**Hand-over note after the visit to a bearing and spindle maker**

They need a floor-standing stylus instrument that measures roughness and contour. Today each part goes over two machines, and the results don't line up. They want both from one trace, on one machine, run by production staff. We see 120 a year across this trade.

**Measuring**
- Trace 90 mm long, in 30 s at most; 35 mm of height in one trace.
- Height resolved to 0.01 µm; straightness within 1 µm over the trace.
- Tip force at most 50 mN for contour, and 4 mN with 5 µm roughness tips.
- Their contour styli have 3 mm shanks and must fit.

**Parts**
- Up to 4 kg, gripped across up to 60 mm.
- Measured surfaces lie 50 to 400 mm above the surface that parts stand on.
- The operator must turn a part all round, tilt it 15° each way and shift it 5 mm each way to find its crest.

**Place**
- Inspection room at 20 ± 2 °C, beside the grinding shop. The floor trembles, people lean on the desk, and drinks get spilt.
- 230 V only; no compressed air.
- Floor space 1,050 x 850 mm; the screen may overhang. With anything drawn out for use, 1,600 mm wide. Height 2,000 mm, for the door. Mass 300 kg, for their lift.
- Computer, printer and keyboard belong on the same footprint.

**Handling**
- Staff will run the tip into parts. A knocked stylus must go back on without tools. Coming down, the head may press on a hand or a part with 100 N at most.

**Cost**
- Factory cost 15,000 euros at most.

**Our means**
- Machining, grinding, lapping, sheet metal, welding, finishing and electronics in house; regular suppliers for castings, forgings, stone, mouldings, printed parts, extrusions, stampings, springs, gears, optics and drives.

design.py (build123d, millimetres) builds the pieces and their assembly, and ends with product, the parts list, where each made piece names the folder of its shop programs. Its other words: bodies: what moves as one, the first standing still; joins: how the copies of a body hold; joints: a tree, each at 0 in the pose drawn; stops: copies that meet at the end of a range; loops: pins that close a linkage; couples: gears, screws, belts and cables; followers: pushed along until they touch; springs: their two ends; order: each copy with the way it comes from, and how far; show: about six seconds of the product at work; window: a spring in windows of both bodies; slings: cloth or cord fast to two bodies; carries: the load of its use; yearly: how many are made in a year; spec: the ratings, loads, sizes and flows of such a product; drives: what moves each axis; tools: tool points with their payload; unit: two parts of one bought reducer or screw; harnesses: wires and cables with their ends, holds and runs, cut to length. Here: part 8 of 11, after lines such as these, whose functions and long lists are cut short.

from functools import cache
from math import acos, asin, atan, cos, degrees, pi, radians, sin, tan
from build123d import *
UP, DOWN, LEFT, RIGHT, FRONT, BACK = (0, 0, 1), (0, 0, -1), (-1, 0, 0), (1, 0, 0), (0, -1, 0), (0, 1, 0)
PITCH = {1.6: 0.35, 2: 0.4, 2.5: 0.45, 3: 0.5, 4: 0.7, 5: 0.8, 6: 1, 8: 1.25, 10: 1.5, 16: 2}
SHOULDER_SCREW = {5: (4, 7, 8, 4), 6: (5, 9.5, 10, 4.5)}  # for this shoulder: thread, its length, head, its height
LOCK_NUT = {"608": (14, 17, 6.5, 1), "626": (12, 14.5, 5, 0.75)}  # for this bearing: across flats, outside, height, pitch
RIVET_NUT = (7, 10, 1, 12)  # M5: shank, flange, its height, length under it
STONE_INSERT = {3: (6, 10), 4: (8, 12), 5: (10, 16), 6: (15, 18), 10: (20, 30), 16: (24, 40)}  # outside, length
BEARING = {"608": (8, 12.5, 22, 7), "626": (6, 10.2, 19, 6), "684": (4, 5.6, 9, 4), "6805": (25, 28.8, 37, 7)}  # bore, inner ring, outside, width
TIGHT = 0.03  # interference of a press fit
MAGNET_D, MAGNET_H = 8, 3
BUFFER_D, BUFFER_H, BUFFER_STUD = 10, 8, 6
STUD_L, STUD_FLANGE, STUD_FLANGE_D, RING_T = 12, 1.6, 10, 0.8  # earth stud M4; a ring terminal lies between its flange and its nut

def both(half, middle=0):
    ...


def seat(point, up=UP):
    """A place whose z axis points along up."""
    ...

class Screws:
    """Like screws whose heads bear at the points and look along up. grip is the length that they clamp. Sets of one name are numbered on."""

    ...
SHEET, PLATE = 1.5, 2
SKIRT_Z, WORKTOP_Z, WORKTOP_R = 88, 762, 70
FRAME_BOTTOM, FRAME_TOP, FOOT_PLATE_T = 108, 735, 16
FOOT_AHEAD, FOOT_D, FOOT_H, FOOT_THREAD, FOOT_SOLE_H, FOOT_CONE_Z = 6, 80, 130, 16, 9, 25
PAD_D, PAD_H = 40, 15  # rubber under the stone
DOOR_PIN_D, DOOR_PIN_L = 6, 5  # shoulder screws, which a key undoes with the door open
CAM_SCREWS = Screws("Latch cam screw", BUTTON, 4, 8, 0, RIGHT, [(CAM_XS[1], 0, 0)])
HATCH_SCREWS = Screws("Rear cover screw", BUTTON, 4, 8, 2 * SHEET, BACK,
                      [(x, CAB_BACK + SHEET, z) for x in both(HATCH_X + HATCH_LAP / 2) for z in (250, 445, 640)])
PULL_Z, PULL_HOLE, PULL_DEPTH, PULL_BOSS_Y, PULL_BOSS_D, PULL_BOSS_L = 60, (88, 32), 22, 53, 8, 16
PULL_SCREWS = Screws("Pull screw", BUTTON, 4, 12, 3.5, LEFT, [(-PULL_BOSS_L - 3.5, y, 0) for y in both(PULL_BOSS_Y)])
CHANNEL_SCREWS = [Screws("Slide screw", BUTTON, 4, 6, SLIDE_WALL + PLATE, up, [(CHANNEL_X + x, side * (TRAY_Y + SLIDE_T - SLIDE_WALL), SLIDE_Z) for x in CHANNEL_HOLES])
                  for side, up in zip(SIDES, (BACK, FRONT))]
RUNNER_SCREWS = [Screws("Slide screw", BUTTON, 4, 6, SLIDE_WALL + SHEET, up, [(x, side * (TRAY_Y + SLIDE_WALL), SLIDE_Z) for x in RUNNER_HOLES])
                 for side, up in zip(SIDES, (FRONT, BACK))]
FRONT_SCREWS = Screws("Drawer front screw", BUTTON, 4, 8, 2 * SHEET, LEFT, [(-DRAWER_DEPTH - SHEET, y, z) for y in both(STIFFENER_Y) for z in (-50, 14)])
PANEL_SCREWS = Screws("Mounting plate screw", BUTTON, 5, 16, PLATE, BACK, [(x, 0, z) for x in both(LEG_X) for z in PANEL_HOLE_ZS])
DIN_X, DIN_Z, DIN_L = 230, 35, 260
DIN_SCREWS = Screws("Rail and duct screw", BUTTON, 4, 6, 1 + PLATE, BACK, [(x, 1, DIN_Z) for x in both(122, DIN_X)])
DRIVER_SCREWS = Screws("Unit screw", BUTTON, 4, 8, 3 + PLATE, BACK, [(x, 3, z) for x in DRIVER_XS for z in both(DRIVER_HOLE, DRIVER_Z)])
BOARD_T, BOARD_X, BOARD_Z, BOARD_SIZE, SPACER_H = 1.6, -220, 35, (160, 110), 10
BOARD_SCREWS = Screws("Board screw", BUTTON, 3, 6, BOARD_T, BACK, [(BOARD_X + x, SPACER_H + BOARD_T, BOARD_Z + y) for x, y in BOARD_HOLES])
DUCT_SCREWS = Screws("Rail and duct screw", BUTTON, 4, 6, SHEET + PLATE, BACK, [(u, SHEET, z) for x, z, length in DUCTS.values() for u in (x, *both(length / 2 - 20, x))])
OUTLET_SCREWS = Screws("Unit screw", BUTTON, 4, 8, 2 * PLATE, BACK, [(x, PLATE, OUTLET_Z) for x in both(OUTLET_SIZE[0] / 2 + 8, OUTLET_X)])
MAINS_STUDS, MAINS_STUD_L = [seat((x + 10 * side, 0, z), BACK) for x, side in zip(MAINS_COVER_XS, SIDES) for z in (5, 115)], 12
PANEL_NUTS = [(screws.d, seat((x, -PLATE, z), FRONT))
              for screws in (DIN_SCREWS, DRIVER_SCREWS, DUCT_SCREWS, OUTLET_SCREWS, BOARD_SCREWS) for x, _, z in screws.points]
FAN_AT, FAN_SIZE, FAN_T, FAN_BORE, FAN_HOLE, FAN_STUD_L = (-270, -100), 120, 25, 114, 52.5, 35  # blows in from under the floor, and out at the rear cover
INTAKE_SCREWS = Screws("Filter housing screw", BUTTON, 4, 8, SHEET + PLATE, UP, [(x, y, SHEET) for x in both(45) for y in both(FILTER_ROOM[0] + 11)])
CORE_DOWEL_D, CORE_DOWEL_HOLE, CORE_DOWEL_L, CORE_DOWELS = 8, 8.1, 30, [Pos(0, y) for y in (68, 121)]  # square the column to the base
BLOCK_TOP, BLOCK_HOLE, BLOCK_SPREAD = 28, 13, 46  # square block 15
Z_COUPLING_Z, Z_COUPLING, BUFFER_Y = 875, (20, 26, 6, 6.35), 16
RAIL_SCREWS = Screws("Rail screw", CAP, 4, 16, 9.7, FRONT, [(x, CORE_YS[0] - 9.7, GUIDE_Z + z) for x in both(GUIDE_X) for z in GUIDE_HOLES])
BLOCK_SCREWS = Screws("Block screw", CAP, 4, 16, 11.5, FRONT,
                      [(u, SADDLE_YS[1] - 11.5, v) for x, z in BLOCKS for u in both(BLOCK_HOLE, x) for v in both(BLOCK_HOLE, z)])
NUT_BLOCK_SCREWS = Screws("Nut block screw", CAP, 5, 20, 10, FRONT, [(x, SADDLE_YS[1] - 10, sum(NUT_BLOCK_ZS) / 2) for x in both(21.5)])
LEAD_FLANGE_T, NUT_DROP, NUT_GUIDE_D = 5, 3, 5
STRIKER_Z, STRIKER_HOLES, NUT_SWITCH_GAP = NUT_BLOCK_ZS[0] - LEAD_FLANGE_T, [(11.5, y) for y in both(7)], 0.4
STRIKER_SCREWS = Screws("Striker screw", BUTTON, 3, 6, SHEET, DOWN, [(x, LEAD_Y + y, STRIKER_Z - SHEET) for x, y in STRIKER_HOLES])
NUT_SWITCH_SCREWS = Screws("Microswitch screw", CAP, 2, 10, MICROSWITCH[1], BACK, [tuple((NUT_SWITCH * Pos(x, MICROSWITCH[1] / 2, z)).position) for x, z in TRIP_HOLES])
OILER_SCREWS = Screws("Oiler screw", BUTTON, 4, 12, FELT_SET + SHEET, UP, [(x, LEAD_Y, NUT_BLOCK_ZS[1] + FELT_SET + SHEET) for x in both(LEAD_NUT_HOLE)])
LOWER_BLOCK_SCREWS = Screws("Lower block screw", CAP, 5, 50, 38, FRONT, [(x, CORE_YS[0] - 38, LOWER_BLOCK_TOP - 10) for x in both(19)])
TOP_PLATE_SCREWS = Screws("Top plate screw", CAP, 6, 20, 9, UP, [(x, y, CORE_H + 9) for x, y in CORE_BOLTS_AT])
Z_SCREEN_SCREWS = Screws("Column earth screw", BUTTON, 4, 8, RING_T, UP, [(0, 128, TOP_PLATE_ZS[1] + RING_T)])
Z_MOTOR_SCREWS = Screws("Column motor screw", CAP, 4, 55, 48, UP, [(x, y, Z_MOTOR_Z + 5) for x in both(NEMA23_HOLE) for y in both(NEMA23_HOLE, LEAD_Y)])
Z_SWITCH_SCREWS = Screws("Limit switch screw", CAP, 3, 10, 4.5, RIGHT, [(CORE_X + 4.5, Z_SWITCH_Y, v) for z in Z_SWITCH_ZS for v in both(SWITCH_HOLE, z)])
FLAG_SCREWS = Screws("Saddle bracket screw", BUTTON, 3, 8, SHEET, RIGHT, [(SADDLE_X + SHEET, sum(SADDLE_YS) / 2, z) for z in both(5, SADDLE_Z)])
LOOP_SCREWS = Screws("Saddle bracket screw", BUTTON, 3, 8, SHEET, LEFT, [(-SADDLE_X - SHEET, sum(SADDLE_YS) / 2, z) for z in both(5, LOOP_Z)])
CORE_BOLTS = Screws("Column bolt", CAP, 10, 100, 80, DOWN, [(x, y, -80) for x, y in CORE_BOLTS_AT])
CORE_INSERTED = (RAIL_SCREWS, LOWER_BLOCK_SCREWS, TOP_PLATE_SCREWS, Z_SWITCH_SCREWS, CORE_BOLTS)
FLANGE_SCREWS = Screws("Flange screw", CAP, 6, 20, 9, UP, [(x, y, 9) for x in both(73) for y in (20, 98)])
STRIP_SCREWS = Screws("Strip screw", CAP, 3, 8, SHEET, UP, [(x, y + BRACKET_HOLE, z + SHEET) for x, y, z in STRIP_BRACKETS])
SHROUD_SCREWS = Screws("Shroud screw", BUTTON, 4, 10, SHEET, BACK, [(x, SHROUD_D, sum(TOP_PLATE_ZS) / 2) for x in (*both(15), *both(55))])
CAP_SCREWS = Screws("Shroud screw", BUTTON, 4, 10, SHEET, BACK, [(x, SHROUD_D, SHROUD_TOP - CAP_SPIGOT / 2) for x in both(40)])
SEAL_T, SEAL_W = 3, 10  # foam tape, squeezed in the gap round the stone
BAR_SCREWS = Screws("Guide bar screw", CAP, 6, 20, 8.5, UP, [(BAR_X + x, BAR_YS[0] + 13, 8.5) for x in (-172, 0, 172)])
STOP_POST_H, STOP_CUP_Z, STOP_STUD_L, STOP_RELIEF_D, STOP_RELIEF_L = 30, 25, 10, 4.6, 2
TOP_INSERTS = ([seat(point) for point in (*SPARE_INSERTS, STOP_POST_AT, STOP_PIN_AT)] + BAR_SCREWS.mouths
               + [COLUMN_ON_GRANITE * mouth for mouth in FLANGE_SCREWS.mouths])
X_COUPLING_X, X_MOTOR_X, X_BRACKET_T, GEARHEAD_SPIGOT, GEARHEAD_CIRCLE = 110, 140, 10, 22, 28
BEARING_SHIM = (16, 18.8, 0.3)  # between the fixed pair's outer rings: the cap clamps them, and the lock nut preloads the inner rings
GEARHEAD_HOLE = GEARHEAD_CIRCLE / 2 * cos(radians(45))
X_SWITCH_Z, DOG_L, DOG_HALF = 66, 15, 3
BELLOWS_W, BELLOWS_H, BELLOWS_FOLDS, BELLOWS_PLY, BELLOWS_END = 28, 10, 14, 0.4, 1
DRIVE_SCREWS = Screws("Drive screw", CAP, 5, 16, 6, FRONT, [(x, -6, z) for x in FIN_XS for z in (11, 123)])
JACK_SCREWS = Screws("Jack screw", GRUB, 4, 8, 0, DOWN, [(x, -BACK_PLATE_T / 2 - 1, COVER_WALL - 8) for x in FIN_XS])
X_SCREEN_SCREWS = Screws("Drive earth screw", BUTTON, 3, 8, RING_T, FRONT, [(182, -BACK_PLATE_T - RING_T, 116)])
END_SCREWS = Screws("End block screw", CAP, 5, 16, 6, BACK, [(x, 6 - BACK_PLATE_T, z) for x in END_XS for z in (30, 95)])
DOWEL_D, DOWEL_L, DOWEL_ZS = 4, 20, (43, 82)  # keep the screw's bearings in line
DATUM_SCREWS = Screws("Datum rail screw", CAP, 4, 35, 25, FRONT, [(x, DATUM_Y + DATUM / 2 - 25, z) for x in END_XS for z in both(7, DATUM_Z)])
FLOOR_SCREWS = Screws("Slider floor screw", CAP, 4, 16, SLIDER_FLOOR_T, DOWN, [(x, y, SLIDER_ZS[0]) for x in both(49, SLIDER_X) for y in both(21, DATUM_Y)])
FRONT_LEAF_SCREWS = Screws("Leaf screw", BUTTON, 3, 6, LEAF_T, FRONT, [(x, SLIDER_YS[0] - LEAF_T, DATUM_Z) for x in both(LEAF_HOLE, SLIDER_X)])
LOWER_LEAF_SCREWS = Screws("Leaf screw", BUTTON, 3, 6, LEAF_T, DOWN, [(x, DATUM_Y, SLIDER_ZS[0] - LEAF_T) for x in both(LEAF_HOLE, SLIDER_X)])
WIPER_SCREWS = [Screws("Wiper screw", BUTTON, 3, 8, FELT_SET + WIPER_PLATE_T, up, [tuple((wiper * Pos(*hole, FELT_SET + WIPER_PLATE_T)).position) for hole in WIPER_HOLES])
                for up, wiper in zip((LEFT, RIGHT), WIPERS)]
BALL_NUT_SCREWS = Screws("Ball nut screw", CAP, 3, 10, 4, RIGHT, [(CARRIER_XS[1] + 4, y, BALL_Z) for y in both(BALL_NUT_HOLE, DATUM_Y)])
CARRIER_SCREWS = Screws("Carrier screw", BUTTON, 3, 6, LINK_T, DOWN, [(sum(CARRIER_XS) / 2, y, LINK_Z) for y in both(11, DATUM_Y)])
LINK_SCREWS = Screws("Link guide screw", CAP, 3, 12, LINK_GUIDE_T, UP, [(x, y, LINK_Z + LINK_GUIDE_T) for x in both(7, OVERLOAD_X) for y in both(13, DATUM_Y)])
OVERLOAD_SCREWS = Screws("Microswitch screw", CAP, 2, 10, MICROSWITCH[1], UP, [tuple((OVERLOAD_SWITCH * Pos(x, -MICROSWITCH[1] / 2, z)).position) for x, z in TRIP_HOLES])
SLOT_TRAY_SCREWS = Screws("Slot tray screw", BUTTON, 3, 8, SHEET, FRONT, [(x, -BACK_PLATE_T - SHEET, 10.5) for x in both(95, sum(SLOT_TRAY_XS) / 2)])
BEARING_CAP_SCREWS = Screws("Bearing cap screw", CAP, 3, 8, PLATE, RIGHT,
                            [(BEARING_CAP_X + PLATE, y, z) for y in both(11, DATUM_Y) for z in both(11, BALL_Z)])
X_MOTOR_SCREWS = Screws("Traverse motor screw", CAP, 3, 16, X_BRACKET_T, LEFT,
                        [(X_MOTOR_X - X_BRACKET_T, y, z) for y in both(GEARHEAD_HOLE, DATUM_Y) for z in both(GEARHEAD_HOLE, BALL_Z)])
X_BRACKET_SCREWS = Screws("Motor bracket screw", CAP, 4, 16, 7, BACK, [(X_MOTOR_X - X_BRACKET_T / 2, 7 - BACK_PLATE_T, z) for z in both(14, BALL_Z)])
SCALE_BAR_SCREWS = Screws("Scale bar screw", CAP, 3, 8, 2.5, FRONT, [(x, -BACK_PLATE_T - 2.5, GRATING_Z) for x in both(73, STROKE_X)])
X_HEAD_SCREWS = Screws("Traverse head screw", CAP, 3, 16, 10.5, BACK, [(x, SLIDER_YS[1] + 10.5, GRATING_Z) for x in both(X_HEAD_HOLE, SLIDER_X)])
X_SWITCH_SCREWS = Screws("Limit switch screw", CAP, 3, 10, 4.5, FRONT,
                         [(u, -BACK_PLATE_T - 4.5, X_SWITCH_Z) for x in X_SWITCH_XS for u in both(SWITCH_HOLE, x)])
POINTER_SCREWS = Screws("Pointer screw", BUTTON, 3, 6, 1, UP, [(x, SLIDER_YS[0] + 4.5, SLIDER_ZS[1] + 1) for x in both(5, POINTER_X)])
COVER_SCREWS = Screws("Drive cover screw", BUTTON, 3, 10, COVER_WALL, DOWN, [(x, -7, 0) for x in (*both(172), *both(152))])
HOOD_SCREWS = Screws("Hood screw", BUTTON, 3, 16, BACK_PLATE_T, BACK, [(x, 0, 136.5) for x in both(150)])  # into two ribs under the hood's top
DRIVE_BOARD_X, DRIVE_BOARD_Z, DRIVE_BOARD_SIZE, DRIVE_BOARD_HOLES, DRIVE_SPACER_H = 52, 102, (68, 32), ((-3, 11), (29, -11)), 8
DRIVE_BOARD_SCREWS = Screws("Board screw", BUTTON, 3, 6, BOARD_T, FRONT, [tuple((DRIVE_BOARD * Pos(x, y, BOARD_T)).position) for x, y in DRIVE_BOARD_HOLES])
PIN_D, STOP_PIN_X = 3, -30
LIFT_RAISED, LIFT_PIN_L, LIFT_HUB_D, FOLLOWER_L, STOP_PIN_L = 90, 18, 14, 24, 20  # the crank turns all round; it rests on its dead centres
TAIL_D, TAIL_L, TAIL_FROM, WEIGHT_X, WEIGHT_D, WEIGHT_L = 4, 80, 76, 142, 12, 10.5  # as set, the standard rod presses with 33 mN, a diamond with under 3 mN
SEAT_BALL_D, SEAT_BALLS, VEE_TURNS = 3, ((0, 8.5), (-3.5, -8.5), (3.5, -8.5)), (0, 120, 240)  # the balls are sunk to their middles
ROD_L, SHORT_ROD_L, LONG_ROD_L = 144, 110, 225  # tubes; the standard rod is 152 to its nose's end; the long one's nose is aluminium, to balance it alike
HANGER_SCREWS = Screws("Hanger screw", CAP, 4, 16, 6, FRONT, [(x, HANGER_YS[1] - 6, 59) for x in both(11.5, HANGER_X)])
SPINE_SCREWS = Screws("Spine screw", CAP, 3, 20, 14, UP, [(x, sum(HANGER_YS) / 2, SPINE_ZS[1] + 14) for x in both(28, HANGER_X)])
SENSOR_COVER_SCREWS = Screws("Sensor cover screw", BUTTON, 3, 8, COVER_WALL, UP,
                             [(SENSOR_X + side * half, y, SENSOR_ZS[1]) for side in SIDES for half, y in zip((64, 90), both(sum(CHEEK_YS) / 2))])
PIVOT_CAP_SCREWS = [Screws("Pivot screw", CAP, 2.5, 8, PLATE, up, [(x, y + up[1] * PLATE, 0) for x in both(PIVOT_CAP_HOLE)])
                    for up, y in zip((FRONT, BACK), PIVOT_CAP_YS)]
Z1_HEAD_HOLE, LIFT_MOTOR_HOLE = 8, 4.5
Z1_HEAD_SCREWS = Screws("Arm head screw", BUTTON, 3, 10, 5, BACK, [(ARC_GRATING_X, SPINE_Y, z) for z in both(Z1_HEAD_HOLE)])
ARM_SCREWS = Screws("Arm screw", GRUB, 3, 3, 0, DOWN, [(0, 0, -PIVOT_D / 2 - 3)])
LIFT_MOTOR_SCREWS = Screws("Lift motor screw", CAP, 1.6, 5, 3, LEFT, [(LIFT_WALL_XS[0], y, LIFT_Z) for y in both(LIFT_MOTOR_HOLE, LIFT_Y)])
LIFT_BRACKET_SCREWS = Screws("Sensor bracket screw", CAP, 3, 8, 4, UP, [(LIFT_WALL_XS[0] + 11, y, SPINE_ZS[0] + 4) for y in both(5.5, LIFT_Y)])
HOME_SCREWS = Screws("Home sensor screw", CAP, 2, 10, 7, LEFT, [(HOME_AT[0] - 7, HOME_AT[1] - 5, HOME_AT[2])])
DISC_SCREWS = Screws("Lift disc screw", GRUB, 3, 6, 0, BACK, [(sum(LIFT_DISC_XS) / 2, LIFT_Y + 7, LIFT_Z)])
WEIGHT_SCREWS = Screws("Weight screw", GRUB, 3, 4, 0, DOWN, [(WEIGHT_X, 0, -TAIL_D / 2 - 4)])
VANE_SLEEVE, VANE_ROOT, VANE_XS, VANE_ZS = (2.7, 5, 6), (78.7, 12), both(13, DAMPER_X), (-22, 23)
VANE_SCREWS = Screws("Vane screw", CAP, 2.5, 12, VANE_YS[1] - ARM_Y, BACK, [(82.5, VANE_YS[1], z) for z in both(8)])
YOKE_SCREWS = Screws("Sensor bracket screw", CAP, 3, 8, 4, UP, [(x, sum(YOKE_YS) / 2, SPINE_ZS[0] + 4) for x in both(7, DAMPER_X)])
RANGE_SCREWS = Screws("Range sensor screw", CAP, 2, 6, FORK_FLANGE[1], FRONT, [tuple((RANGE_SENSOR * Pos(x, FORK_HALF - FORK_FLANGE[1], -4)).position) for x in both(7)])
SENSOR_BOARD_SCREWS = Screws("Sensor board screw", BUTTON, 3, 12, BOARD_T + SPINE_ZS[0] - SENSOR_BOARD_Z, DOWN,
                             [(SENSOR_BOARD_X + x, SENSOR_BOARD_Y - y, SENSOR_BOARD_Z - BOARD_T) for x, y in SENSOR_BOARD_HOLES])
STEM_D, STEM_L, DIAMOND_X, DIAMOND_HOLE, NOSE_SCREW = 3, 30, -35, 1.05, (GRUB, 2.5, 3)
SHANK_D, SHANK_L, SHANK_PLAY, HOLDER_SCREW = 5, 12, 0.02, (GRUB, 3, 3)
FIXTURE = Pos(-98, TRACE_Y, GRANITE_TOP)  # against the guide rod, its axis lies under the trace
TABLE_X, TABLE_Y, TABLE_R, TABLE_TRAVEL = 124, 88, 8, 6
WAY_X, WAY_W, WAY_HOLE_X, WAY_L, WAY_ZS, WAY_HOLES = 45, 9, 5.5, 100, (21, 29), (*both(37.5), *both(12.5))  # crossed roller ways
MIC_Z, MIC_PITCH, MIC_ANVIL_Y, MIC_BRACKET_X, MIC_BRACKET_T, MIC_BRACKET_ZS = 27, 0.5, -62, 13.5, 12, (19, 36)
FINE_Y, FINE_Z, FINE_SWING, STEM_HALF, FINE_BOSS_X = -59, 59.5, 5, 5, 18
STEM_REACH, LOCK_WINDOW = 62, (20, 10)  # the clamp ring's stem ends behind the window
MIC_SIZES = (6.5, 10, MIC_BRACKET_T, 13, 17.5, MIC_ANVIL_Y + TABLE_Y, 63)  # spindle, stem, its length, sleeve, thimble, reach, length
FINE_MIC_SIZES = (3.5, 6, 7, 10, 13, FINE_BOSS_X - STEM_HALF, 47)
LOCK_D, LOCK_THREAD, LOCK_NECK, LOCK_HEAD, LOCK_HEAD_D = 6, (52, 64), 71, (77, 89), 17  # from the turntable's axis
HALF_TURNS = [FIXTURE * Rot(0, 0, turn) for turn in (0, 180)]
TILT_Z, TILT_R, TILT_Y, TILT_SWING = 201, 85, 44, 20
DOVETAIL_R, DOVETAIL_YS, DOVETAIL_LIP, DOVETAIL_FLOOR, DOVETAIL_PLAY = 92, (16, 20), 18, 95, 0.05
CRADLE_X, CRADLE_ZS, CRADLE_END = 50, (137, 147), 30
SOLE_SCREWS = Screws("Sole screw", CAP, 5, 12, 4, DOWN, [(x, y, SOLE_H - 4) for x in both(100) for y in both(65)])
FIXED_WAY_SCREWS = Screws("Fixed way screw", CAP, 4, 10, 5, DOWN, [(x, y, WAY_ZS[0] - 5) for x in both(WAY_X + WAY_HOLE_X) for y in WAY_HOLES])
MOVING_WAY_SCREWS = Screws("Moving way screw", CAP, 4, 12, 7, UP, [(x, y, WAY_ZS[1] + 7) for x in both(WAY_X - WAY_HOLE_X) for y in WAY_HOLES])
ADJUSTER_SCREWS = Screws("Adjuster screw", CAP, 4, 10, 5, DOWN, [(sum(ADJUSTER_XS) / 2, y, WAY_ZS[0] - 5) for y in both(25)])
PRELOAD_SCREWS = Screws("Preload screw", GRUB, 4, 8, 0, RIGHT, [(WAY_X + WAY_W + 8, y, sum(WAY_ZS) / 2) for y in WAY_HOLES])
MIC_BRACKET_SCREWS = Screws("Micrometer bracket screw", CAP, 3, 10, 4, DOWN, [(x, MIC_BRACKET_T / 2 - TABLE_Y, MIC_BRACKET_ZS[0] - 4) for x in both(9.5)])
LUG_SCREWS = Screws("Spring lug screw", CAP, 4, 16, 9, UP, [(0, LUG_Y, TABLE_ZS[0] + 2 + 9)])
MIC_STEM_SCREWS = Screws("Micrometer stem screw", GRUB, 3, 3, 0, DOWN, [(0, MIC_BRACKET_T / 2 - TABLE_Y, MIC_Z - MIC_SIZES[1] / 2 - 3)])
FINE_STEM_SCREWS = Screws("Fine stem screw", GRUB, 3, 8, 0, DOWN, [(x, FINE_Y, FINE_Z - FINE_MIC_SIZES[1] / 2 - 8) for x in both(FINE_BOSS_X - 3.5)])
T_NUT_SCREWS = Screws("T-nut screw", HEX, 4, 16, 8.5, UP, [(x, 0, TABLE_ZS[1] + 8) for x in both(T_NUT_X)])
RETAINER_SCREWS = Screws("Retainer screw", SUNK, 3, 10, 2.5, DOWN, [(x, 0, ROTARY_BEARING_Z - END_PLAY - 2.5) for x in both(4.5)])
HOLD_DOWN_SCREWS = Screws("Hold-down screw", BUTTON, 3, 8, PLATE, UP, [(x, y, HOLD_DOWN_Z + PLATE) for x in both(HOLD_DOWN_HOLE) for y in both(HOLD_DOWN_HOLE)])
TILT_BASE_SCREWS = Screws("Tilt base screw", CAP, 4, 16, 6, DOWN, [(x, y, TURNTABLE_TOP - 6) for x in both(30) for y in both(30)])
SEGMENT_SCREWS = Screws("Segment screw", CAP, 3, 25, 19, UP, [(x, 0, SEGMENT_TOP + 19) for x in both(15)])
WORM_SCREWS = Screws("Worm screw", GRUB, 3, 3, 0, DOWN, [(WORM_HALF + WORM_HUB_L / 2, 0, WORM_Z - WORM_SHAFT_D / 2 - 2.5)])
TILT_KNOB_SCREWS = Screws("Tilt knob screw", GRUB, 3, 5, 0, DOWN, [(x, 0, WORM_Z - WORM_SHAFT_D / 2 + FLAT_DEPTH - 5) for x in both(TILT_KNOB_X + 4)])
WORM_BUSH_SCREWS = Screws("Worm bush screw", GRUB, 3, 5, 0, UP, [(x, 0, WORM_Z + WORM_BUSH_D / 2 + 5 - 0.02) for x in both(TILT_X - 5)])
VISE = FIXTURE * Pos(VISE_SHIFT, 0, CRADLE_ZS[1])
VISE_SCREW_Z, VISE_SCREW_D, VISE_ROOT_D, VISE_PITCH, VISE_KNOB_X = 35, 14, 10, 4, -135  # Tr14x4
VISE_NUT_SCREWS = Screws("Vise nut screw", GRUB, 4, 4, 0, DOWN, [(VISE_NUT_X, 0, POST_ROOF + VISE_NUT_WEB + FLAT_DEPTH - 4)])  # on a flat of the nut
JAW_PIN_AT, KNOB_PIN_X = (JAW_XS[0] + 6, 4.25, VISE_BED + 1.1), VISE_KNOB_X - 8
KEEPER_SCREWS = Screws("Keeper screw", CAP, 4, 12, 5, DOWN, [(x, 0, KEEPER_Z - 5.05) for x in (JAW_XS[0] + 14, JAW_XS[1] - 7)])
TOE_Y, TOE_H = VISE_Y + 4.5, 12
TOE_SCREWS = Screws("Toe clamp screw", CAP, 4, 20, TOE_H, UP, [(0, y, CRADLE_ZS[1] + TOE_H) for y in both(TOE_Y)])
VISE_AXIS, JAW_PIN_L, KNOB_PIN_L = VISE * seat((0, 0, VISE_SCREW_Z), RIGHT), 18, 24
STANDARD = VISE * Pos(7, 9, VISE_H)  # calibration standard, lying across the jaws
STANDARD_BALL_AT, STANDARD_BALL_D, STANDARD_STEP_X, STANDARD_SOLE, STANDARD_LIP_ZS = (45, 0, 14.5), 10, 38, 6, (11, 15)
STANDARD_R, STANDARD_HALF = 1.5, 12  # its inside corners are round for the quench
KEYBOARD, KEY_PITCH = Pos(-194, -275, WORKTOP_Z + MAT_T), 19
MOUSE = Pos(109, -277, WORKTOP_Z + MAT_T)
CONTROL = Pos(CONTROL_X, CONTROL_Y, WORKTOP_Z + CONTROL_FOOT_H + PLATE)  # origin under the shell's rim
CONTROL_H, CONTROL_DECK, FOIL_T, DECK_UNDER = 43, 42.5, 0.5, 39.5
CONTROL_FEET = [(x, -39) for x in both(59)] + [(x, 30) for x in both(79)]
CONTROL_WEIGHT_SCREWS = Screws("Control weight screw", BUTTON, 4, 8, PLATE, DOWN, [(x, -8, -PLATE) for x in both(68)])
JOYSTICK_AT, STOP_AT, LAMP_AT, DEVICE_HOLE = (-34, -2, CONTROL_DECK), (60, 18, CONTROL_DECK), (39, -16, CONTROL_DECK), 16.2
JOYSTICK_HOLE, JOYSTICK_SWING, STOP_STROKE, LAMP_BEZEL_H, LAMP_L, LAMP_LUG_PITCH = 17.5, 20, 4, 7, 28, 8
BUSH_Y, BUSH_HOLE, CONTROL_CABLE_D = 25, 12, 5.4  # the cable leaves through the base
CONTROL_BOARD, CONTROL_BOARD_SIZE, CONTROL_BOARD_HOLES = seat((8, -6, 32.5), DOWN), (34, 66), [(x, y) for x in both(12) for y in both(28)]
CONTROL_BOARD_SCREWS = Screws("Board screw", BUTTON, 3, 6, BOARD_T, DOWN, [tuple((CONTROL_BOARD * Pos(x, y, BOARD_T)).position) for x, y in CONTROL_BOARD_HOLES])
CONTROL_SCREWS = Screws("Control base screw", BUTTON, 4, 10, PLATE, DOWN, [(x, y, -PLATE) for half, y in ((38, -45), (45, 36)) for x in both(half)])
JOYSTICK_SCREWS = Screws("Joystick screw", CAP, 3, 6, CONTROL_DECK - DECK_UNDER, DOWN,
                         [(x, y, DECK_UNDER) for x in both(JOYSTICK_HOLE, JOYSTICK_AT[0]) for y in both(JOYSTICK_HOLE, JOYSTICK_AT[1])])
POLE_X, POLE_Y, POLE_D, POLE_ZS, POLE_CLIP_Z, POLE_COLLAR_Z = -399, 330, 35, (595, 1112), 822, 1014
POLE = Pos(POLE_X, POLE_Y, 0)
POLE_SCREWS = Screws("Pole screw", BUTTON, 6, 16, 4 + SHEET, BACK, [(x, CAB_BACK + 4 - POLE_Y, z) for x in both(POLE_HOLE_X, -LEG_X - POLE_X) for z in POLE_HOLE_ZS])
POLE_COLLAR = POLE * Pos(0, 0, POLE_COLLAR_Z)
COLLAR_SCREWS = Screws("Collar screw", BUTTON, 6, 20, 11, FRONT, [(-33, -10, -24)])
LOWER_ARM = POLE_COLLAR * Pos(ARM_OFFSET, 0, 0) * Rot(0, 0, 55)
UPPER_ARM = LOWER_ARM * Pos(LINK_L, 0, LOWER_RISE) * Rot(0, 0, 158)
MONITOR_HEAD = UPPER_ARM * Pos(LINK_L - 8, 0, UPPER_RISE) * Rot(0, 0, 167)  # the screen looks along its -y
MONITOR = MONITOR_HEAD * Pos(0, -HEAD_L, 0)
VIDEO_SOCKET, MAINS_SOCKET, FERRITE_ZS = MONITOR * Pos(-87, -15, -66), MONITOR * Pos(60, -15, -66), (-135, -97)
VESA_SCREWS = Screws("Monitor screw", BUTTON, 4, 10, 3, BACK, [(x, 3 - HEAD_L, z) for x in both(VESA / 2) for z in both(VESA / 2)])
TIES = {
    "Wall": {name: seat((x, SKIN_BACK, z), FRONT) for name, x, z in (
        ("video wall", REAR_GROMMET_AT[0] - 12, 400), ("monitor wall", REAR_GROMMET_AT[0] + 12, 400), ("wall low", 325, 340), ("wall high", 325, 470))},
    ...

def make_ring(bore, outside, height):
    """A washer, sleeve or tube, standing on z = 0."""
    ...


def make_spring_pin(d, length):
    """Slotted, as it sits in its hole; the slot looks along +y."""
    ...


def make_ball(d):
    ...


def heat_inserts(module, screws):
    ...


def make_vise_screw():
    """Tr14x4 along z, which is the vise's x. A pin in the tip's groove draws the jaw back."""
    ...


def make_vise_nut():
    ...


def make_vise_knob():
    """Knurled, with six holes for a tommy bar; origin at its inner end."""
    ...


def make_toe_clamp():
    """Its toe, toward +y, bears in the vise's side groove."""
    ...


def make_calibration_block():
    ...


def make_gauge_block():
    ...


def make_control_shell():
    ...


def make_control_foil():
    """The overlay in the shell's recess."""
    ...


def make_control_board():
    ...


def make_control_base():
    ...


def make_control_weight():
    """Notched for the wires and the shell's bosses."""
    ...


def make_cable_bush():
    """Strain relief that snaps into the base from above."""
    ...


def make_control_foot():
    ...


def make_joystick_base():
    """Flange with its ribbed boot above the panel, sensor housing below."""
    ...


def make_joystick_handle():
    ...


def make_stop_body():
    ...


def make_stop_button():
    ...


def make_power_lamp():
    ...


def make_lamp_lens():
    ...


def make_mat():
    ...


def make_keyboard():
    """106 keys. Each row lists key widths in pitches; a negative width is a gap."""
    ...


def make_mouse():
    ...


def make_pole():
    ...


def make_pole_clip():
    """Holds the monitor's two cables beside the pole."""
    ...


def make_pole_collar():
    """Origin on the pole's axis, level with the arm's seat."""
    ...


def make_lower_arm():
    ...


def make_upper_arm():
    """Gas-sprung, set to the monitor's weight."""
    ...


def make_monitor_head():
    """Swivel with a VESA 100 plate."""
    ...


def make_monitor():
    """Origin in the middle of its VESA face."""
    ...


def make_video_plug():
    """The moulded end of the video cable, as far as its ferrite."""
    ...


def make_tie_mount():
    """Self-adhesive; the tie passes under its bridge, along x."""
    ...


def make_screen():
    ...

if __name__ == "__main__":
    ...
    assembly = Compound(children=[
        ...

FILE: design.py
        VISE * Pos(JAW_PIN_AT) * make_spring_pin(PIN_D + TIGHT, JAW_PIN_L),  # Jaw pin-1
        VISE_AXIS * make_vise_screw(),  # Vise screw-1
        VISE_AXIS * make_vise_nut(),  # Vise nut-1
        *VISE_NUT_SCREWS.on(VISE),  # Vise nut screw
        VISE_AXIS * Pos(0, 0, VISE_KNOB_X) * make_vise_knob(),  # Vise knob-1
        VISE * Pos(KNOB_PIN_X, 0, VISE_SCREW_Z - KNOB_PIN_L / 2) * make_spring_pin(PIN_D + TIGHT, KNOB_PIN_L),  # Knob pin-1
        *[turn * Pos(0, -TOE_Y, CRADLE_ZS[1]) * make_toe_clamp() for turn in HALF_TURNS],  # Toe clamp
        *TOE_SCREWS.on(FIXTURE),  # Toe clamp screw
        STANDARD * make_calibration_block(),  # Calibration block-1
        STANDARD * Pos(STANDARD_BALL_AT) * make_ball(STANDARD_BALL_D),  # Calibration ball-1
        STANDARD * Pos(STANDARD_STEP_X - STANDARD_R, 0, STANDARD_SOLE) * make_gauge_block(),  # Gauge block-1

        CONTROL * make_control_shell(),  # Control shell-1
        *heat_inserts(CONTROL, CONTROL_SCREWS),  # Control insert
        *heat_inserts(CONTROL, CONTROL_BOARD_SCREWS),  # Control board insert
        CONTROL * CONTROL_BOARD * make_control_board(),  # Control board-1
        CONTROL * make_control_foil(),  # Control foil-1
        CONTROL * Pos(0, BUSH_Y) * make_cable_bush(),  # Cable bush-1
        CONTROL * make_control_base(),  # Control base-1
        CONTROL * make_control_weight(),  # Control weight-1
        *CONTROL_WEIGHT_SCREWS.on(CONTROL),  # Control weight screw
        *CONTROL_SCREWS.on(CONTROL),  # Control base screw
        *[CONTROL * Pos(x, y, -PLATE) * make_control_foot() for x, y in CONTROL_FEET],  # Control foot
        CONTROL * Pos(JOYSTICK_AT) * make_joystick_base(),  # Joystick base-1
        CONTROL * Pos(JOYSTICK_AT) * make_joystick_handle(),  # Joystick handle-1
        *JOYSTICK_SCREWS.on(CONTROL),  # Joystick screw
        CONTROL * Pos(STOP_AT) * make_ring(DEVICE_HOLE, 32, 0.5),  # Stop ring-1
        CONTROL * Pos(STOP_AT) * make_stop_body(),  # Stop switch-1
        CONTROL * Pos(STOP_AT) * make_stop_button(),  # Stop button-1
        CONTROL * Pos(LAMP_AT) * make_power_lamp(),  # Power lamp-1
        CONTROL * Pos(LAMP_AT) * Pos(0, 0, LAMP_BEZEL_H) * make_lamp_lens(),  # Lamp lens-1
        *[CONTROL * seat((x, y, DECK_UNDER), DOWN) * make_ring(16, 20, 4) for x, y, _ in (STOP_AT, LAMP_AT)],  # Device nut
        Pos(0, 0, WORKTOP_Z) * make_mat(),  # Mat-1
        KEYBOARD * make_keyboard(),  # Keyboard-1
        MOUSE * make_mouse(),  # Mouse-1
        POLE * make_pole(),  # Pole-1
        *POLE_SCREWS.on(POLE),  # Pole screw
        POLE * Pos(0, 0, POLE_CLIP_Z) * make_pole_clip(),  # Pole clip-1
        POLE_COLLAR * make_pole_collar(),  # Pole collar-1
        *COLLAR_SCREWS.on(POLE_COLLAR),  # Collar screw
        LOWER_ARM * make_lower_arm(),  # Lower arm-1
        UPPER_ARM * make_upper_arm(),  # Upper arm-1
        MONITOR_HEAD * make_monitor_head(),  # Monitor head-1
        *VESA_SCREWS.on(MONITOR_HEAD),  # Monitor screw
        MONITOR * make_monitor(),  # Monitor-1
        MONITOR * make_screen(),  # Screen-1
        VIDEO_SOCKET * make_video_plug(),  # Video plug-1
        *[place * make_tie_mount() for place in TIES["Wall"].values()],  # Wall tie mount
        *[place * make_tie_mount() for place in TIES["Floor"].values()],  # Floor tie mount
        *[place * make_tie_mount() for place in TIES["Frame"].values()],  # Frame tie mount
        *[place * make_tie_mount() for place in TIES["Riser"].values()],  # Riser tie mount
        *[place * make_tie_mount() for place in TIES["Panel"].values()],  # Panel tie mount
        *[place * make_tie_mount() for place in TIES["Tray"].values()],  # Tray tie mount
        *[place * make_tie_mount() for place in TIES["Column"].values()],  # Column tie mount
        *[place * make_tie_mount() for place in TIES["Drive"].values()],  # Drive tie mount
        *[place * make_tie_mount() for place in TIES["Slider"].values()],  # Slider tie mount
    ])


# ================================================================ Product: pieces
WHITE, DARK, BLACK = "#e9e9e9 paint", "#3c3d40 paint", "#1d1d1f plastic"
ANODISED, BRIGHT, GROUND = "black anodised", "aluminium", "steel"
S235, DC01, C45, STAINLESS, ALU, ALU_SHEET, BRONZE = (
    "mild steel S235", "steel DC01", "steel C45", "stainless steel 304", "aluminium 6061-T6", "aluminium 5052-H32", "bronze CuSn12")
GALVANISED, O1, CASE_STEEL, SPRING_STEEL = "galvanised steel DX51D", "tool steel O1", "case-hardening steel 16MnCr5", "spring steel"
PURE_ALU = "aluminium 1050-H14"
ACRYLIC, BRASS, CARBIDE, ALLOY_STEEL, HARD_STAINLESS = "acrylic", "brass C360", "tungsten carbide", "alloy steel 42CrMo4", "stainless steel 17-4PH"


def made(material, finish, *names, **more):
    return {name: {"folder": name.lower().replace(" ", "_").replace("-", "_"), "material": material, "finish": finish, **more} for name in names}


def bought(what, material, finish, grams, **more):
    """The pieces of one bought unit, from their names and masses."""
    return {name: {"bought": what, "material": material, "finish": finish, "grams": mass, **more} for name, mass in grams.items()}


def standard(what, *names):
    return {name: {"bought": what} for name in names}


def threads(d, starts, along, length, male=False, pitch=None):
    return [{"male": male, "d": d, "pitch": pitch or PITCH[d], "from": list(start), "to": list(Vector(start) + Vector(along) * length)} for start in starts]


def insert(d, name, finish="stainless steel"):
    outside, length = STONE_INSERT[d]
    grams = round(0.006 * (outside ** 2 - d ** 2) * length)
    return bought(f"bond-in thread insert for granite M{d}", STAINLESS, finish, {name: grams}, threads=threads(d, [(0, 0, 0)], DOWN, length - 2))


def spacer(length, name):
    ends = threads(3, [(0, 0, 0)], DOWN, 6, male=True) + threads(3, [(0, 0, length)], DOWN, 6)
    return bought(f"hexagon spacer M3x{length}, male and female", S235, "zinc steel", {name: 2}, threads=ends)


def lock_nut(number, name):
    d, (flats, _, height, pitch) = BEARING[number][0], LOCK_NUT[number]
    grams = round(0.007 * (flats ** 2 - d ** 2) * height)
    return bought(f"bearing lock nut M{d}x{pitch} with set screw", C45, "blackened steel", {name: grams}, threads=threads(d, [(0, 0, 0)], UP, height, pitch=pitch))


def shoulder_screw(d, length, name):
    thread, thread_l, head, head_h = SHOULDER_SCREW[d]
    grams = round(0.006 * (thread ** 2 * thread_l + d ** 2 * length + head ** 2 * head_h), 1)
    return bought(f"shoulder screw {d} x {length}, thread M{thread}", ALLOY_STEEL, "blackened steel", {name: grams}, threads=threads(thread, [(0, 0, 0)], DOWN, thread_l, male=True))


def micrometer(what, sizes, sleeve, thimble):
    """The spindle's thread runs in the outer end of the sleeve."""
    spindle, length = sizes[0], sizes[-1]
    return {**bought(what, STAINLESS, "stainless steel", sleeve, threads=threads(spindle, [(0, 0, length / 2)], DOWN, 12, pitch=MIC_PITCH)),
            **bought(what, STAINLESS, "stainless steel", thimble, threads=threads(spindle, [(0, 0, 0)], UP, length / 2 + TABLE_TRAVEL, male=True, pitch=MIC_PITCH))}


FOOT, SLIDE, LATCH_UNIT = "levelling foot M16, plate 80", "ball-bearing drawer slide 45 x 700", "flush quarter-turn latch"
PRINTER_UNIT, MONITOR_UNIT, STOP_UNIT = "inkjet printer A4 230 V 10 W", "monitor 22 inch 230 V 25 W", "emergency stop button 16, latching, 24 V 3 A"
GUIDE_UNIT, LEAD_UNIT, BALL_UNIT = "linear guide 15 x 760 with two square blocks", "lead screw Tr12x2 with bronze flange nut", "ball screw 8x2 with flange nut"
Z_MOTOR, X_MOTOR = "stepper motor NEMA 23, 24 V 2 A, 1 N m", "stepper motor NEMA 17 with planetary gearbox 5:1, 24 V 1 A"
JOYSTICK_UNIT, LAMP_UNIT, WAY_UNIT = "Hall joystick, two axes, sprung to centre, 5 V", "pilot lamp 16, LED 5 V", "crossed roller way set 3 x 100"
LIFT_MOTOR, ARM_UNIT, PULL_UNIT = "gear motor 12 x 10, 1000:1, 5 V 0.5 W", "monitor arm with pole 35 and torque hinges", "recessed pull 120 x 42 with rear clamp"
STOP_THREAD = threads(6, [(0, 0, -STOP_STUD_L)], UP, STOP_STUD_L - STOP_RELIEF_L, male=True)

PIECES = {
    **{screws.name: {"bought": f"{screws.kind} M{screws.d}x{screws.length}"} for screws in Screws.sets},
    **{screws.name: {"bought": f"{screws.kind} M{screws.d}x{screws.length}", "finish": "zinc steel"}
       for screws in (BAR_SCREWS, TOE_SCREWS, HANGER_SCREWS, COLLAR_SCREWS, FRONT_SCREWS, PULL_SCREWS, *RUNNER_SCREWS)},
    # Cabinet and drawer
    **made(S235, WHITE, "Front leg", "Rear leg", "Long rail", "Cross rail", "Worktop bearer", "Hinge lug", "Pole pad"),
    **made(S235, WHITE, "Foot plate", threads=threads(FOOT_THREAD, [(0, -FOOT_AHEAD, 0)], DOWN, FOOT_PLATE_T)),
    **made(DC01, WHITE, "Floor pan", "Worktop", "Left side", "Right side", "Front skin", "Apron", "Post cheek", "Recess panel", "Back panel",
           "Rear cover", "Door", "Door stop", "Slide carrier", "Drawer tray", "Drawer front", "Drawer stiffener", "Cable riser"),
    **made(ACRYLIC, "clear", "Rack side", "Rack bar"),
    **bought(FOOT, S235, "chrome", {"Levelling foot": 520}, threads=threads(FOOT_THREAD, [(0, 0, FOOT_H)], DOWN, 95, male=True)),
    **bought(FOOT, "rubber", "black rubber", {"Foot sole": 40}),
    **bought(LATCH_UNIT, "zinc", "chrome", {"Latch body": 90, "Latch cam": 17}),
    **bought(LATCH_UNIT, "zinc", "chrome", {"Latch lever": 36}, threads=threads(4, CAM_SCREWS.points, LEFT, 9)),
    **bought(SLIDE, DC01, "blackened steel", {"Slide channel": 400, "Slide runner": 550}),
    **bought(PULL_UNIT, "ABS", BLACK, {"Drawer pull": 25}, threads=threads(PULL_SCREWS.d, [(-PULL_BOSS_L, y, 0) for y in both(PULL_BOSS_Y)], RIGHT, PULL_BOSS_L - 4)),
    **bought(PULL_UNIT, "ABS", BLACK, {"Pull clamp": 18}),
    **bought("open grommet 32 x 1.5", "rubber", "black rubber", {"Rear grommet": 3}),
    **bought("open grommet 32 x 2", "rubber", "black rubber", {"Worktop grommet": 3}),
    **bought(PRINTER_UNIT, "ABS", "#eeeeee plastic", {"Printer": 2000, "Paper support": 100}),
    **bought("paper A4", "card", "#f6f6f6 paint", {"Paper": 120}, prop=True),
    **bought("manuals in a bag", "card", "#d8d8d8 plastic", {"Manual bag": 400}, prop=True),
    **standard("ISO4035 M16", "Foot nut"),
    **standard("CLINCH M4", "Rear cover nut", "Tray nut", "Stiffener nut", "Carrier nut", "Plate nut", "Floor nut"),
    **standard("CLINCH M3", "Spacer nut"),
    **bought("blind rivet nut M5, flat head", S235, "zinc steel", {"Leg nut": 2}, threads=threads(PANEL_SCREWS.d, [(0, 0, -RIVET_NUT[3])], UP, 7)),
    **shoulder_screw(DOOR_PIN_D, DOOR_PIN_L, "Door pin"),
    **standard("NYLON M6", "Door washer"),
    # Electrics
    **made(GALVANISED, "zinc steel", "Mounting plate", "Mains cover", "Filter housing"),
    **bought("insulating boot for an inlet 48 x 28", "TPE", "black rubber", {"Inlet boot": 14}),
    **made("FR4", "#1c6b35 plastic", "Main board", "Drive board", "Sensor board", "Control board"),
    **bought("mains inlet C14 with switch, fuse and filter, 230 V 6 A", "PA6-GF30 V0", BLACK, {"Mains inlet": 70}),
    **bought(f"DIN rail 35 x 7.5 x {DIN_L}", DC01, "zinc steel", {"DIN rail": 90}),
    **bought("rail power supply 230 V to 24 V 120 W", ALU_SHEET, BRIGHT, {"Power supply": 600}),
    **bought("mini contactor 9 A, coil 24 V", "PA6-GF30 V0", "grey plastic", {"Contactor": 200}),
    **bought("snap-in rocker circuit breaker, two poles, 230 V 4 A", "PA6-GF30 V0", BLACK, {"Breaker": 35}),
    **bought("insulating boot for a breaker 45 x 22", "TPE", "black rubber", {"Breaker boot": 13}),
    **bought("rail terminal 4 mm2, four clamps", "PA6 V0", "grey plastic", {"Terminal": 14}),
    **bought("rail earth terminal 4 mm2, four clamps", "PA6 V0", "#8fb52a plastic", {"Earth terminal": 20}),
    **bought("end bracket for DIN rail", "PA6 V0", "dark grey plastic", {"Rail end stop": 8}),
    **bought("socket strip with four C13 outlets, 230 V 10 A", "PC-ABS V0", BLACK, {"Outlet strip": 260}),
    **bought(f"flanged weld stud M4x{STUD_L}, copper-plated", S235, "copper", {"Earth stud": 2}, threads=threads(4, [(0, 0, STUD_L)], DOWN, STUD_L - STUD_FLANGE, male=True)),
    **bought("serrated flange lock nut M4", S235, "zinc steel", {"Earth nut": 1.3, "Mains cover nut": 1.3}, threads=threads(4, [(0, 0, 0)], UP, 4.5)),
    **bought(f"flush-head clinch stud M4x{MAINS_STUD_L}", S235, "zinc steel", {"Mains cover stud": 1.1},
             threads=threads(4, [(0, 0, MAINS_STUD_L)], DOWN, MAINS_STUD_L - PLATE, male=True)),
    **bought("microstep driver 24 V 3 A", ALU, ANODISED, {"Stepper driver": 250}),
    **bought("slotted wire duct 40 x 40, long", "PVC", "grey plastic", {"Lower duct": 105}),
    **bought("slotted wire duct 40 x 40, short", "PVC", "grey plastic", {"Upper duct": 50}),
    **bought("snap-on lid for duct 40, long", "PVC", "grey plastic", {"Lower duct lid": 46}),
    **bought("snap-on lid for duct 40, short", "PVC", "grey plastic", {"Upper duct lid": 22}),
    **bought("tower computer 230 V 200 W", DC01, BLACK, {"Computer": 4500}),
    **bought("axial fan 120 x 25, 24 V 2 W", "PBT-GF30", BLACK, {"Fan": 140}),
    **bought("slide-in dust filter for fan 120, washable mesh in a frame", "ABS", BLACK, {"Fan filter": 50}),
    **bought(f"flush-head clinch stud M4x{FAN_STUD_L}", S235, "zinc steel", {"Fan stud": 3}, threads=threads(4, [(0, 0, FAN_STUD_L)], DOWN, FAN_STUD_L - 2 * SHEET, male=True)),
    **made(DC01, "zinc steel", "Fan grille"),
    **standard("ISO10511 M4", "Fan nut"),
    **spacer(SPACER_H, "Board spacer"),
    # Granite and column
    **made("granite", "black granite", "Granite base", "Column core"),
    **made(ALU, ANODISED, "Guide bar", "Saddle", "Nut block", "Lower block", "Top plate", "Motor stool"),
    **made(ALU, WHITE, "Foot flange"),
    **made(DC01, WHITE, "Left shroud", "Right shroud", inside=DARK),
    **made(DC01, DARK, "Front strip", "Strip bracket"),
    **made(S235, DARK, "Strip stiffener"),
    **made(DC01, "zinc steel", "Limit flag", "Loop bracket", "Nut striker"),
    **made("PA12", DARK, "Column cap"),
    **standard("INSERT M4x8", "Cap insert", "Control insert"),
    **standard("INSERT M3x5", "Control board insert", "Hood insert"),
    **made(STAINLESS, "stainless steel", "Guide rod"),
    **made(C45, "blackened steel", "Stop post", threads=STOP_THREAD),
    **made(ALLOY_STEEL, "blackened steel", "Stop pin", threads=STOP_THREAD),
    **bought(f"isolating pad {PAD_D} x {PAD_H}", "rubber", "black rubber", {"Isolating pad": 22}),
    **insert(16, "Lifting insert", "blackened steel"), **insert(10, "Foot insert"), **insert(6, "Base insert"), **insert(6, "Head insert"),
    **insert(5, "Block insert"), **insert(4, "Rail insert"), **insert(3, "Switch insert"),
    **bought(GUIDE_UNIT, "bearing steel 100Cr6", "blackened steel", {"Guide rail": 1105}),
    **bought(GUIDE_UNIT, "bearing steel 100Cr6", GROUND, {"Guide block": 180},
             threads=threads(4, [(x, -BLOCK_TOP, z) for x in both(BLOCK_HOLE) for z in both(BLOCK_HOLE)], BACK, 6)),
    **bought(LEAD_UNIT, C45, GROUND, {"Lead screw": 580}, threads=threads(8, [(0, 0, Z_COUPLING_Z - 1)], DOWN, 9, male=True, pitch=1)),
    **bought(LEAD_UNIT, BRONZE, "bronze", {"Lead nut": 50}, threads=threads(STRIKER_SCREWS.d, [(x, y, 0) for x, y in STRIKER_HOLES], DOWN, LEAD_FLANGE_T)),
    **bought(Z_MOTOR, S235, "black paint", {"Column motor": 670}),
    **bought(Z_MOTOR, C45, GROUND, {"Column motor shaft": 12}),
    **bought("beam coupling with clamp hubs 6 to 6.35", ALU, BRIGHT, {"Column coupling": 18}),
    **bought(f"rubber buffer {BUFFER_D} x {BUFFER_H} with stud M4", "rubber", "black rubber", {"Column buffer": 2, "Traverse buffer": 2},
             threads=threads(4, [(0, 0, 0)], DOWN, BUFFER_STUD, male=True)),
    **bought("flat inductive proximity sensor 24 V", "PBT-GF30", "#d8a018 plastic", {"Column switch": 15, "Traverse switch": 15}),
    **standard("BEARING 608", "Column bearing inner", "Column bearing outer"),
    **lock_nut("608", "Column lock nut"),
    **standard("ISO7089 M10", "Column washer"),
    **standard(f"ISO2338 {CORE_DOWEL_D}x{CORE_DOWEL_L}", "Column dowel"),
    **bought(f"self-adhesive closed-cell foam tape {SEAL_T} x {SEAL_W}", "foam", "black rubber", {"Stone seal": 10}),
    **shoulder_screw(NUT_GUIDE_D, LEAD_FLANGE_T + NUT_DROP, "Nut guide"),
    **bought("microswitch 12.8 x 5.8, make contact, 30 V 0.5 A", "PBT-GF30", BLACK, {"Nut switch": 0.5, "Nut switch button": 0.02}),
    # Drive unit
    **made(ALU, ANODISED, "Left end block", "Right end block", "Slider", "Slider floor", "Nut carrier", "Link guide", "Motor bracket", "Scale bar", "Back plate"),
    **made(O1, GROUND, "Datum rail"),
    **made("PTFE", "white plastic", "Slide pad", "Pad plunger"),
    **made(SPRING_STEEL, GROUND, "Leaf spring", flexible=True),
    **made(SPRING_STEEL, GROUND, "Drive link", "Overload spring"),
    **made(DC01, WHITE, "Slot tray"),
    **bought(f"flat way-cover bellows {BELLOWS_W} x {BELLOWS_H}, 25 to 160 long, with self-adhesive end plates", "fabric", "black fabric", {"Left bellows": 3, "Right bellows": 3}),
    **bought("microswitch 12.8 x 5.8, make contact, gold, 30 V 0.1 A", "PBT-GF30", BLACK, {"Overload switch": 0.5, "Overload button": 0.02}),
    **made(STAINLESS, "stainless steel", "Bearing cap"),
    **made(ALU_SHEET, "#c0281e paint", "Pointer"),
    **made(ALU_SHEET, "#d9dde4 paint", "Scale panel"),
    **made(ACRYLIC, "clear", "Scale pane"),
    **made("felt", "grey felt", "Rail wiper", "Oiler felt"),
    **bought("spacer sleeve 3.2 x 5 x 2.5", BRASS, "brass", {"Wiper sleeve": 0.25}),
    **bought("spacer sleeve 4.2 x 6 x 2.5", BRASS, "brass", {"Oiler sleeve": 0.3}),
    **made(DC01, "zinc steel", "Oiler plate"),
    **standard(f"ISO2338 {DOWEL_D}x{DOWEL_L}", "End block dowel"),
    **made(STAINLESS, "stainless steel", "Wiper plate"),
    **made("cast polyurethane", WHITE, "Drive cover"),
    **bought(BALL_UNIT, "bearing steel 100Cr6", GROUND, {"Ball screw": 95}, threads=threads(6, [(0, 0, X_COUPLING_X - 1)], DOWN, 7, male=True, pitch=0.75)),
    **bought(BALL_UNIT, "bearing steel 100Cr6", GROUND, {"Ball nut": 30}),
    **bought(X_MOTOR, S235, "black paint", {"Traverse motor": 390},
             threads=threads(3, [(x, y, 0) for x in both(GEARHEAD_HOLE) for y in both(GEARHEAD_HOLE)], UP, 8)),
    **bought(X_MOTOR, C45, GROUND, {"Traverse motor shaft": 8}),
    **bought("beam coupling with clamp hubs 5 to 6", ALU, BRIGHT, {"Traverse coupling": 10}),
    **bought("glass scale 130, grating 20 um", "soda-lime glass", "clear", {"Traverse grating": 16}),
    **bought("optical read head 36 x 14, 5 V, interpolating 2048 counts a period", ALU, ANODISED, {"Traverse read head": 18}),
    **spacer(DOG_L, "Limit dog"),
    **spacer(DRIVE_SPACER_H, "Drive board spacer"),
    **standard("BEARING 626", "Traverse bearing inner", "Traverse bearing outer"),
    **lock_nut("626", "Traverse lock nut"),
    **bought("shim ring {} x {} x {}".format(*BEARING_SHIM), SPRING_STEEL, GROUND, {"Bearing shim": 0.2}),
    # Sensor and rods
    **made(ALU, ANODISED, "Hanger", "Sensor base", "Sensor arm", "Lift bracket", "Rod holder"),
    **made(ALU, BRIGHT, "Lift disc"),
    **made(PURE_ALU, BRIGHT, "Damper vane"),
    **made(S235, "zinc steel", "Damper yoke"),
    **bought("neodymium block magnet 20 x 10 x 5, N42", "NdFeB", "nickel", {"Damper magnet": 7.5}),
    **bought("spacer sleeve {} x {} x {}".format(*VANE_SLEEVE), ALU, BRIGHT, {"Vane sleeve": 0.2}),
    **bought("slotted optical sensor 5 V, slot 5, open collector, on when lit", "PC", BLACK, {"Range sensor": 1.5}),
    **bought("spacer sleeve 3.2 x 6 x 6", BRASS, "brass", {"Sensor board sleeve": 1}),
    **made(ALU, BRIGHT, "Rod collar", "Light nose"),
    **made("PA12", WHITE, "Sensor front cover", "Sensor rear cover", inside=BLACK),
    **made(STAINLESS, "stainless steel", "Pivot shaft", "Pivot cap", "Rod stem", "Rod nose", "Bore nose"),
    **made("PA12", BLACK, "Seat funnel"),
    **made(BRASS, "brass", "Balance weight"),
    **made(CARBIDE, GROUND, "Contour stylus", "Long contour stylus"),
    **made(O1, GROUND, "Seat plate"),
    **bought("glass arc scale R70, grating 20 um", "soda-lime glass", "clear", {"Arm grating": 1.6}),
    **bought("optical read head 26 x 14, 5 V, interpolating 16384 counts a period", ALU, ANODISED, {"Arm read head": 9}, threads=threads(3, [(0, 0, z) for z in both(Z1_HEAD_HOLE)], FRONT, 6.5)),
    **bought(LIFT_MOTOR, S235, "zinc steel", {"Lift motor": 9}, threads=threads(1.6, [(x, 0, 0) for x in both(LIFT_MOTOR_HOLE)], UP, 3)),
    **bought(LIFT_MOTOR, C45, GROUND, {"Lift motor shaft": 1}),
    **bought("reflective optical sensor 5 V", "PC", BLACK, {"Home sensor": 1}),
    **bought(f"carbon fibre tube 8 x 6 x {ROD_L}", "cast epoxy", BLACK, {"Rod tube": 4.9}),
    **bought(f"carbon fibre tube 8 x 6 x {SHORT_ROD_L}", "cast epoxy", BLACK, {"Short rod tube": 3.7}),
    **bought(f"carbon fibre tube 8 x 6 x {LONG_ROD_L}", "cast epoxy", BLACK, {"Long rod tube": 7.7}),
    **bought("diamond stylus 60 degrees, tip 5 um, 1 x 6", STAINLESS, GROUND, {"Diamond stylus": 0.03}),
    **bought("diamond stylus 60 degrees, tip 5 um, 1 x 10", STAINLESS, GROUND, {"Long diamond stylus": 0.06}),
    **bought("clear sleeve 3 x 5 x 24", "PVC", "clear", {"Stylus guard": 0.4}),
    **made(SPRING_STEEL, GROUND, "Pivot spring"),
    **standard("BEARING 684", "Pivot bearing inner", "Pivot bearing outer"),  # 4 wide, with shields that don't touch, and instrument oil
    **standard(f"MAGNET {MAGNET_D}x{MAGNET_H}", "Arm magnet", "Rod magnet"),
    **standard(f"BALL {SEAT_BALL_D}", "Seat ball"),

    **standard(f"ISO2338 {PIN_D}x{FOLLOWER_L}", "Follower pin"),
    **standard(f"ISO2338 {PIN_D}x{STOP_PIN_L}", "Arm stop"),
    **standard(f"ISO2338 {PIN_D}x{LIFT_PIN_L}", "Lift pin"),
    **bought(f"dowel pin ISO 2338 {TAIL_D}x{TAIL_L}, stainless A4, not magnetic", "stainless steel 316", "stainless steel", {"Tail rod": 8}),
    **standard("{} M{}x{}".format(*NOSE_SCREW), "Stylus screw"),
    **standard("{} M{}x{}".format(*HOLDER_SCREW), "Holder screw"),
    # Fixtures
    **made(ALU, ANODISED, "Table sole", "Table bed", "Table top", "Micrometer bracket", "Spring lug", "Rotary base", "Turntable", "Cradle"),
    **made(ALU, ANODISED, "Tilt base", threads=threads(LOCK_D, [(0, TILT_Y, TILT_Z - DOVETAIL_R)], FRONT, 10)),
    **made(C45, "blackened steel", "Clamp ring", threads=threads(LOCK_D, [(0, 3 - LOCK_THREAD[0], FINE_Z)], FRONT, STEM_REACH + 3 - LOCK_THREAD[0])),
    **made(HARD_STAINLESS, "stainless steel", "Lock screw", threads=threads(LOCK_D, [(0, 0, LOCK_THREAD[0])], UP, LOCK_THREAD[1] - LOCK_THREAD[0], male=True)),
    **made(BRASS, "brass", "Lock rod"),
    **made(STAINLESS, "stainless steel", "Worm shaft", "Tilt knob", "Retainer", "Hold-down ring"),
    **made(C45, GROUND, "Worm", "Jaw keeper"),
    **made(C45, "blackened steel", "Way adjuster"),
    **made(BRASS, "blackened brass", "Worm bush"),
    **made(C45, "blackened steel", "T-nut", "Toe clamp", "Vise screw", "Vise knob"),
    **made(CASE_STEEL, GROUND, "Vise body", "Vise jaw"),
    **made(O1, GROUND, "Calibration block"),
    **made(BRONZE, "bronze", "Worm segment", "Vise nut"),
    **made(SPRING_STEEL, GROUND, "Return spring"),
    **bought(WAY_UNIT, "bearing steel 100Cr6", GROUND, {"Fixed way": 55},
             threads=threads(4, [(WAY_HOLE_X, y, (WAY_ZS[0] - WAY_ZS[1]) / 2) for y in WAY_HOLES], UP, WAY_ZS[1] - WAY_ZS[0])),
    **bought(WAY_UNIT, "bearing steel 100Cr6", GROUND, {"Moving way": 55},
             threads=threads(4, [(-WAY_HOLE_X, y, (WAY_ZS[0] - WAY_ZS[1]) / 2) for y in WAY_HOLES], UP, WAY_ZS[1] - WAY_ZS[0])),
    **micrometer("micrometer head 13, stem 10", MIC_SIZES, {"Micrometer sleeve": 30}, {"Micrometer thimble": 55}),
    **micrometer("micrometer head 10, stem 6", FINE_MIC_SIZES, {"Fine sleeve": 8}, {"Fine thimble": 16}),
    **bought("spring plunger, stem 6, stroke 11, 30 N", STAINLESS, "stainless steel", {"Plunger barrel": 13, "Plunger pin": 2}),
    **bought("gauge block 4.5", "bearing steel 100Cr6", "chrome", {"Gauge block": 9}),
    **standard("BEARING 6805", "Table bearing inner", "Table bearing outer"),
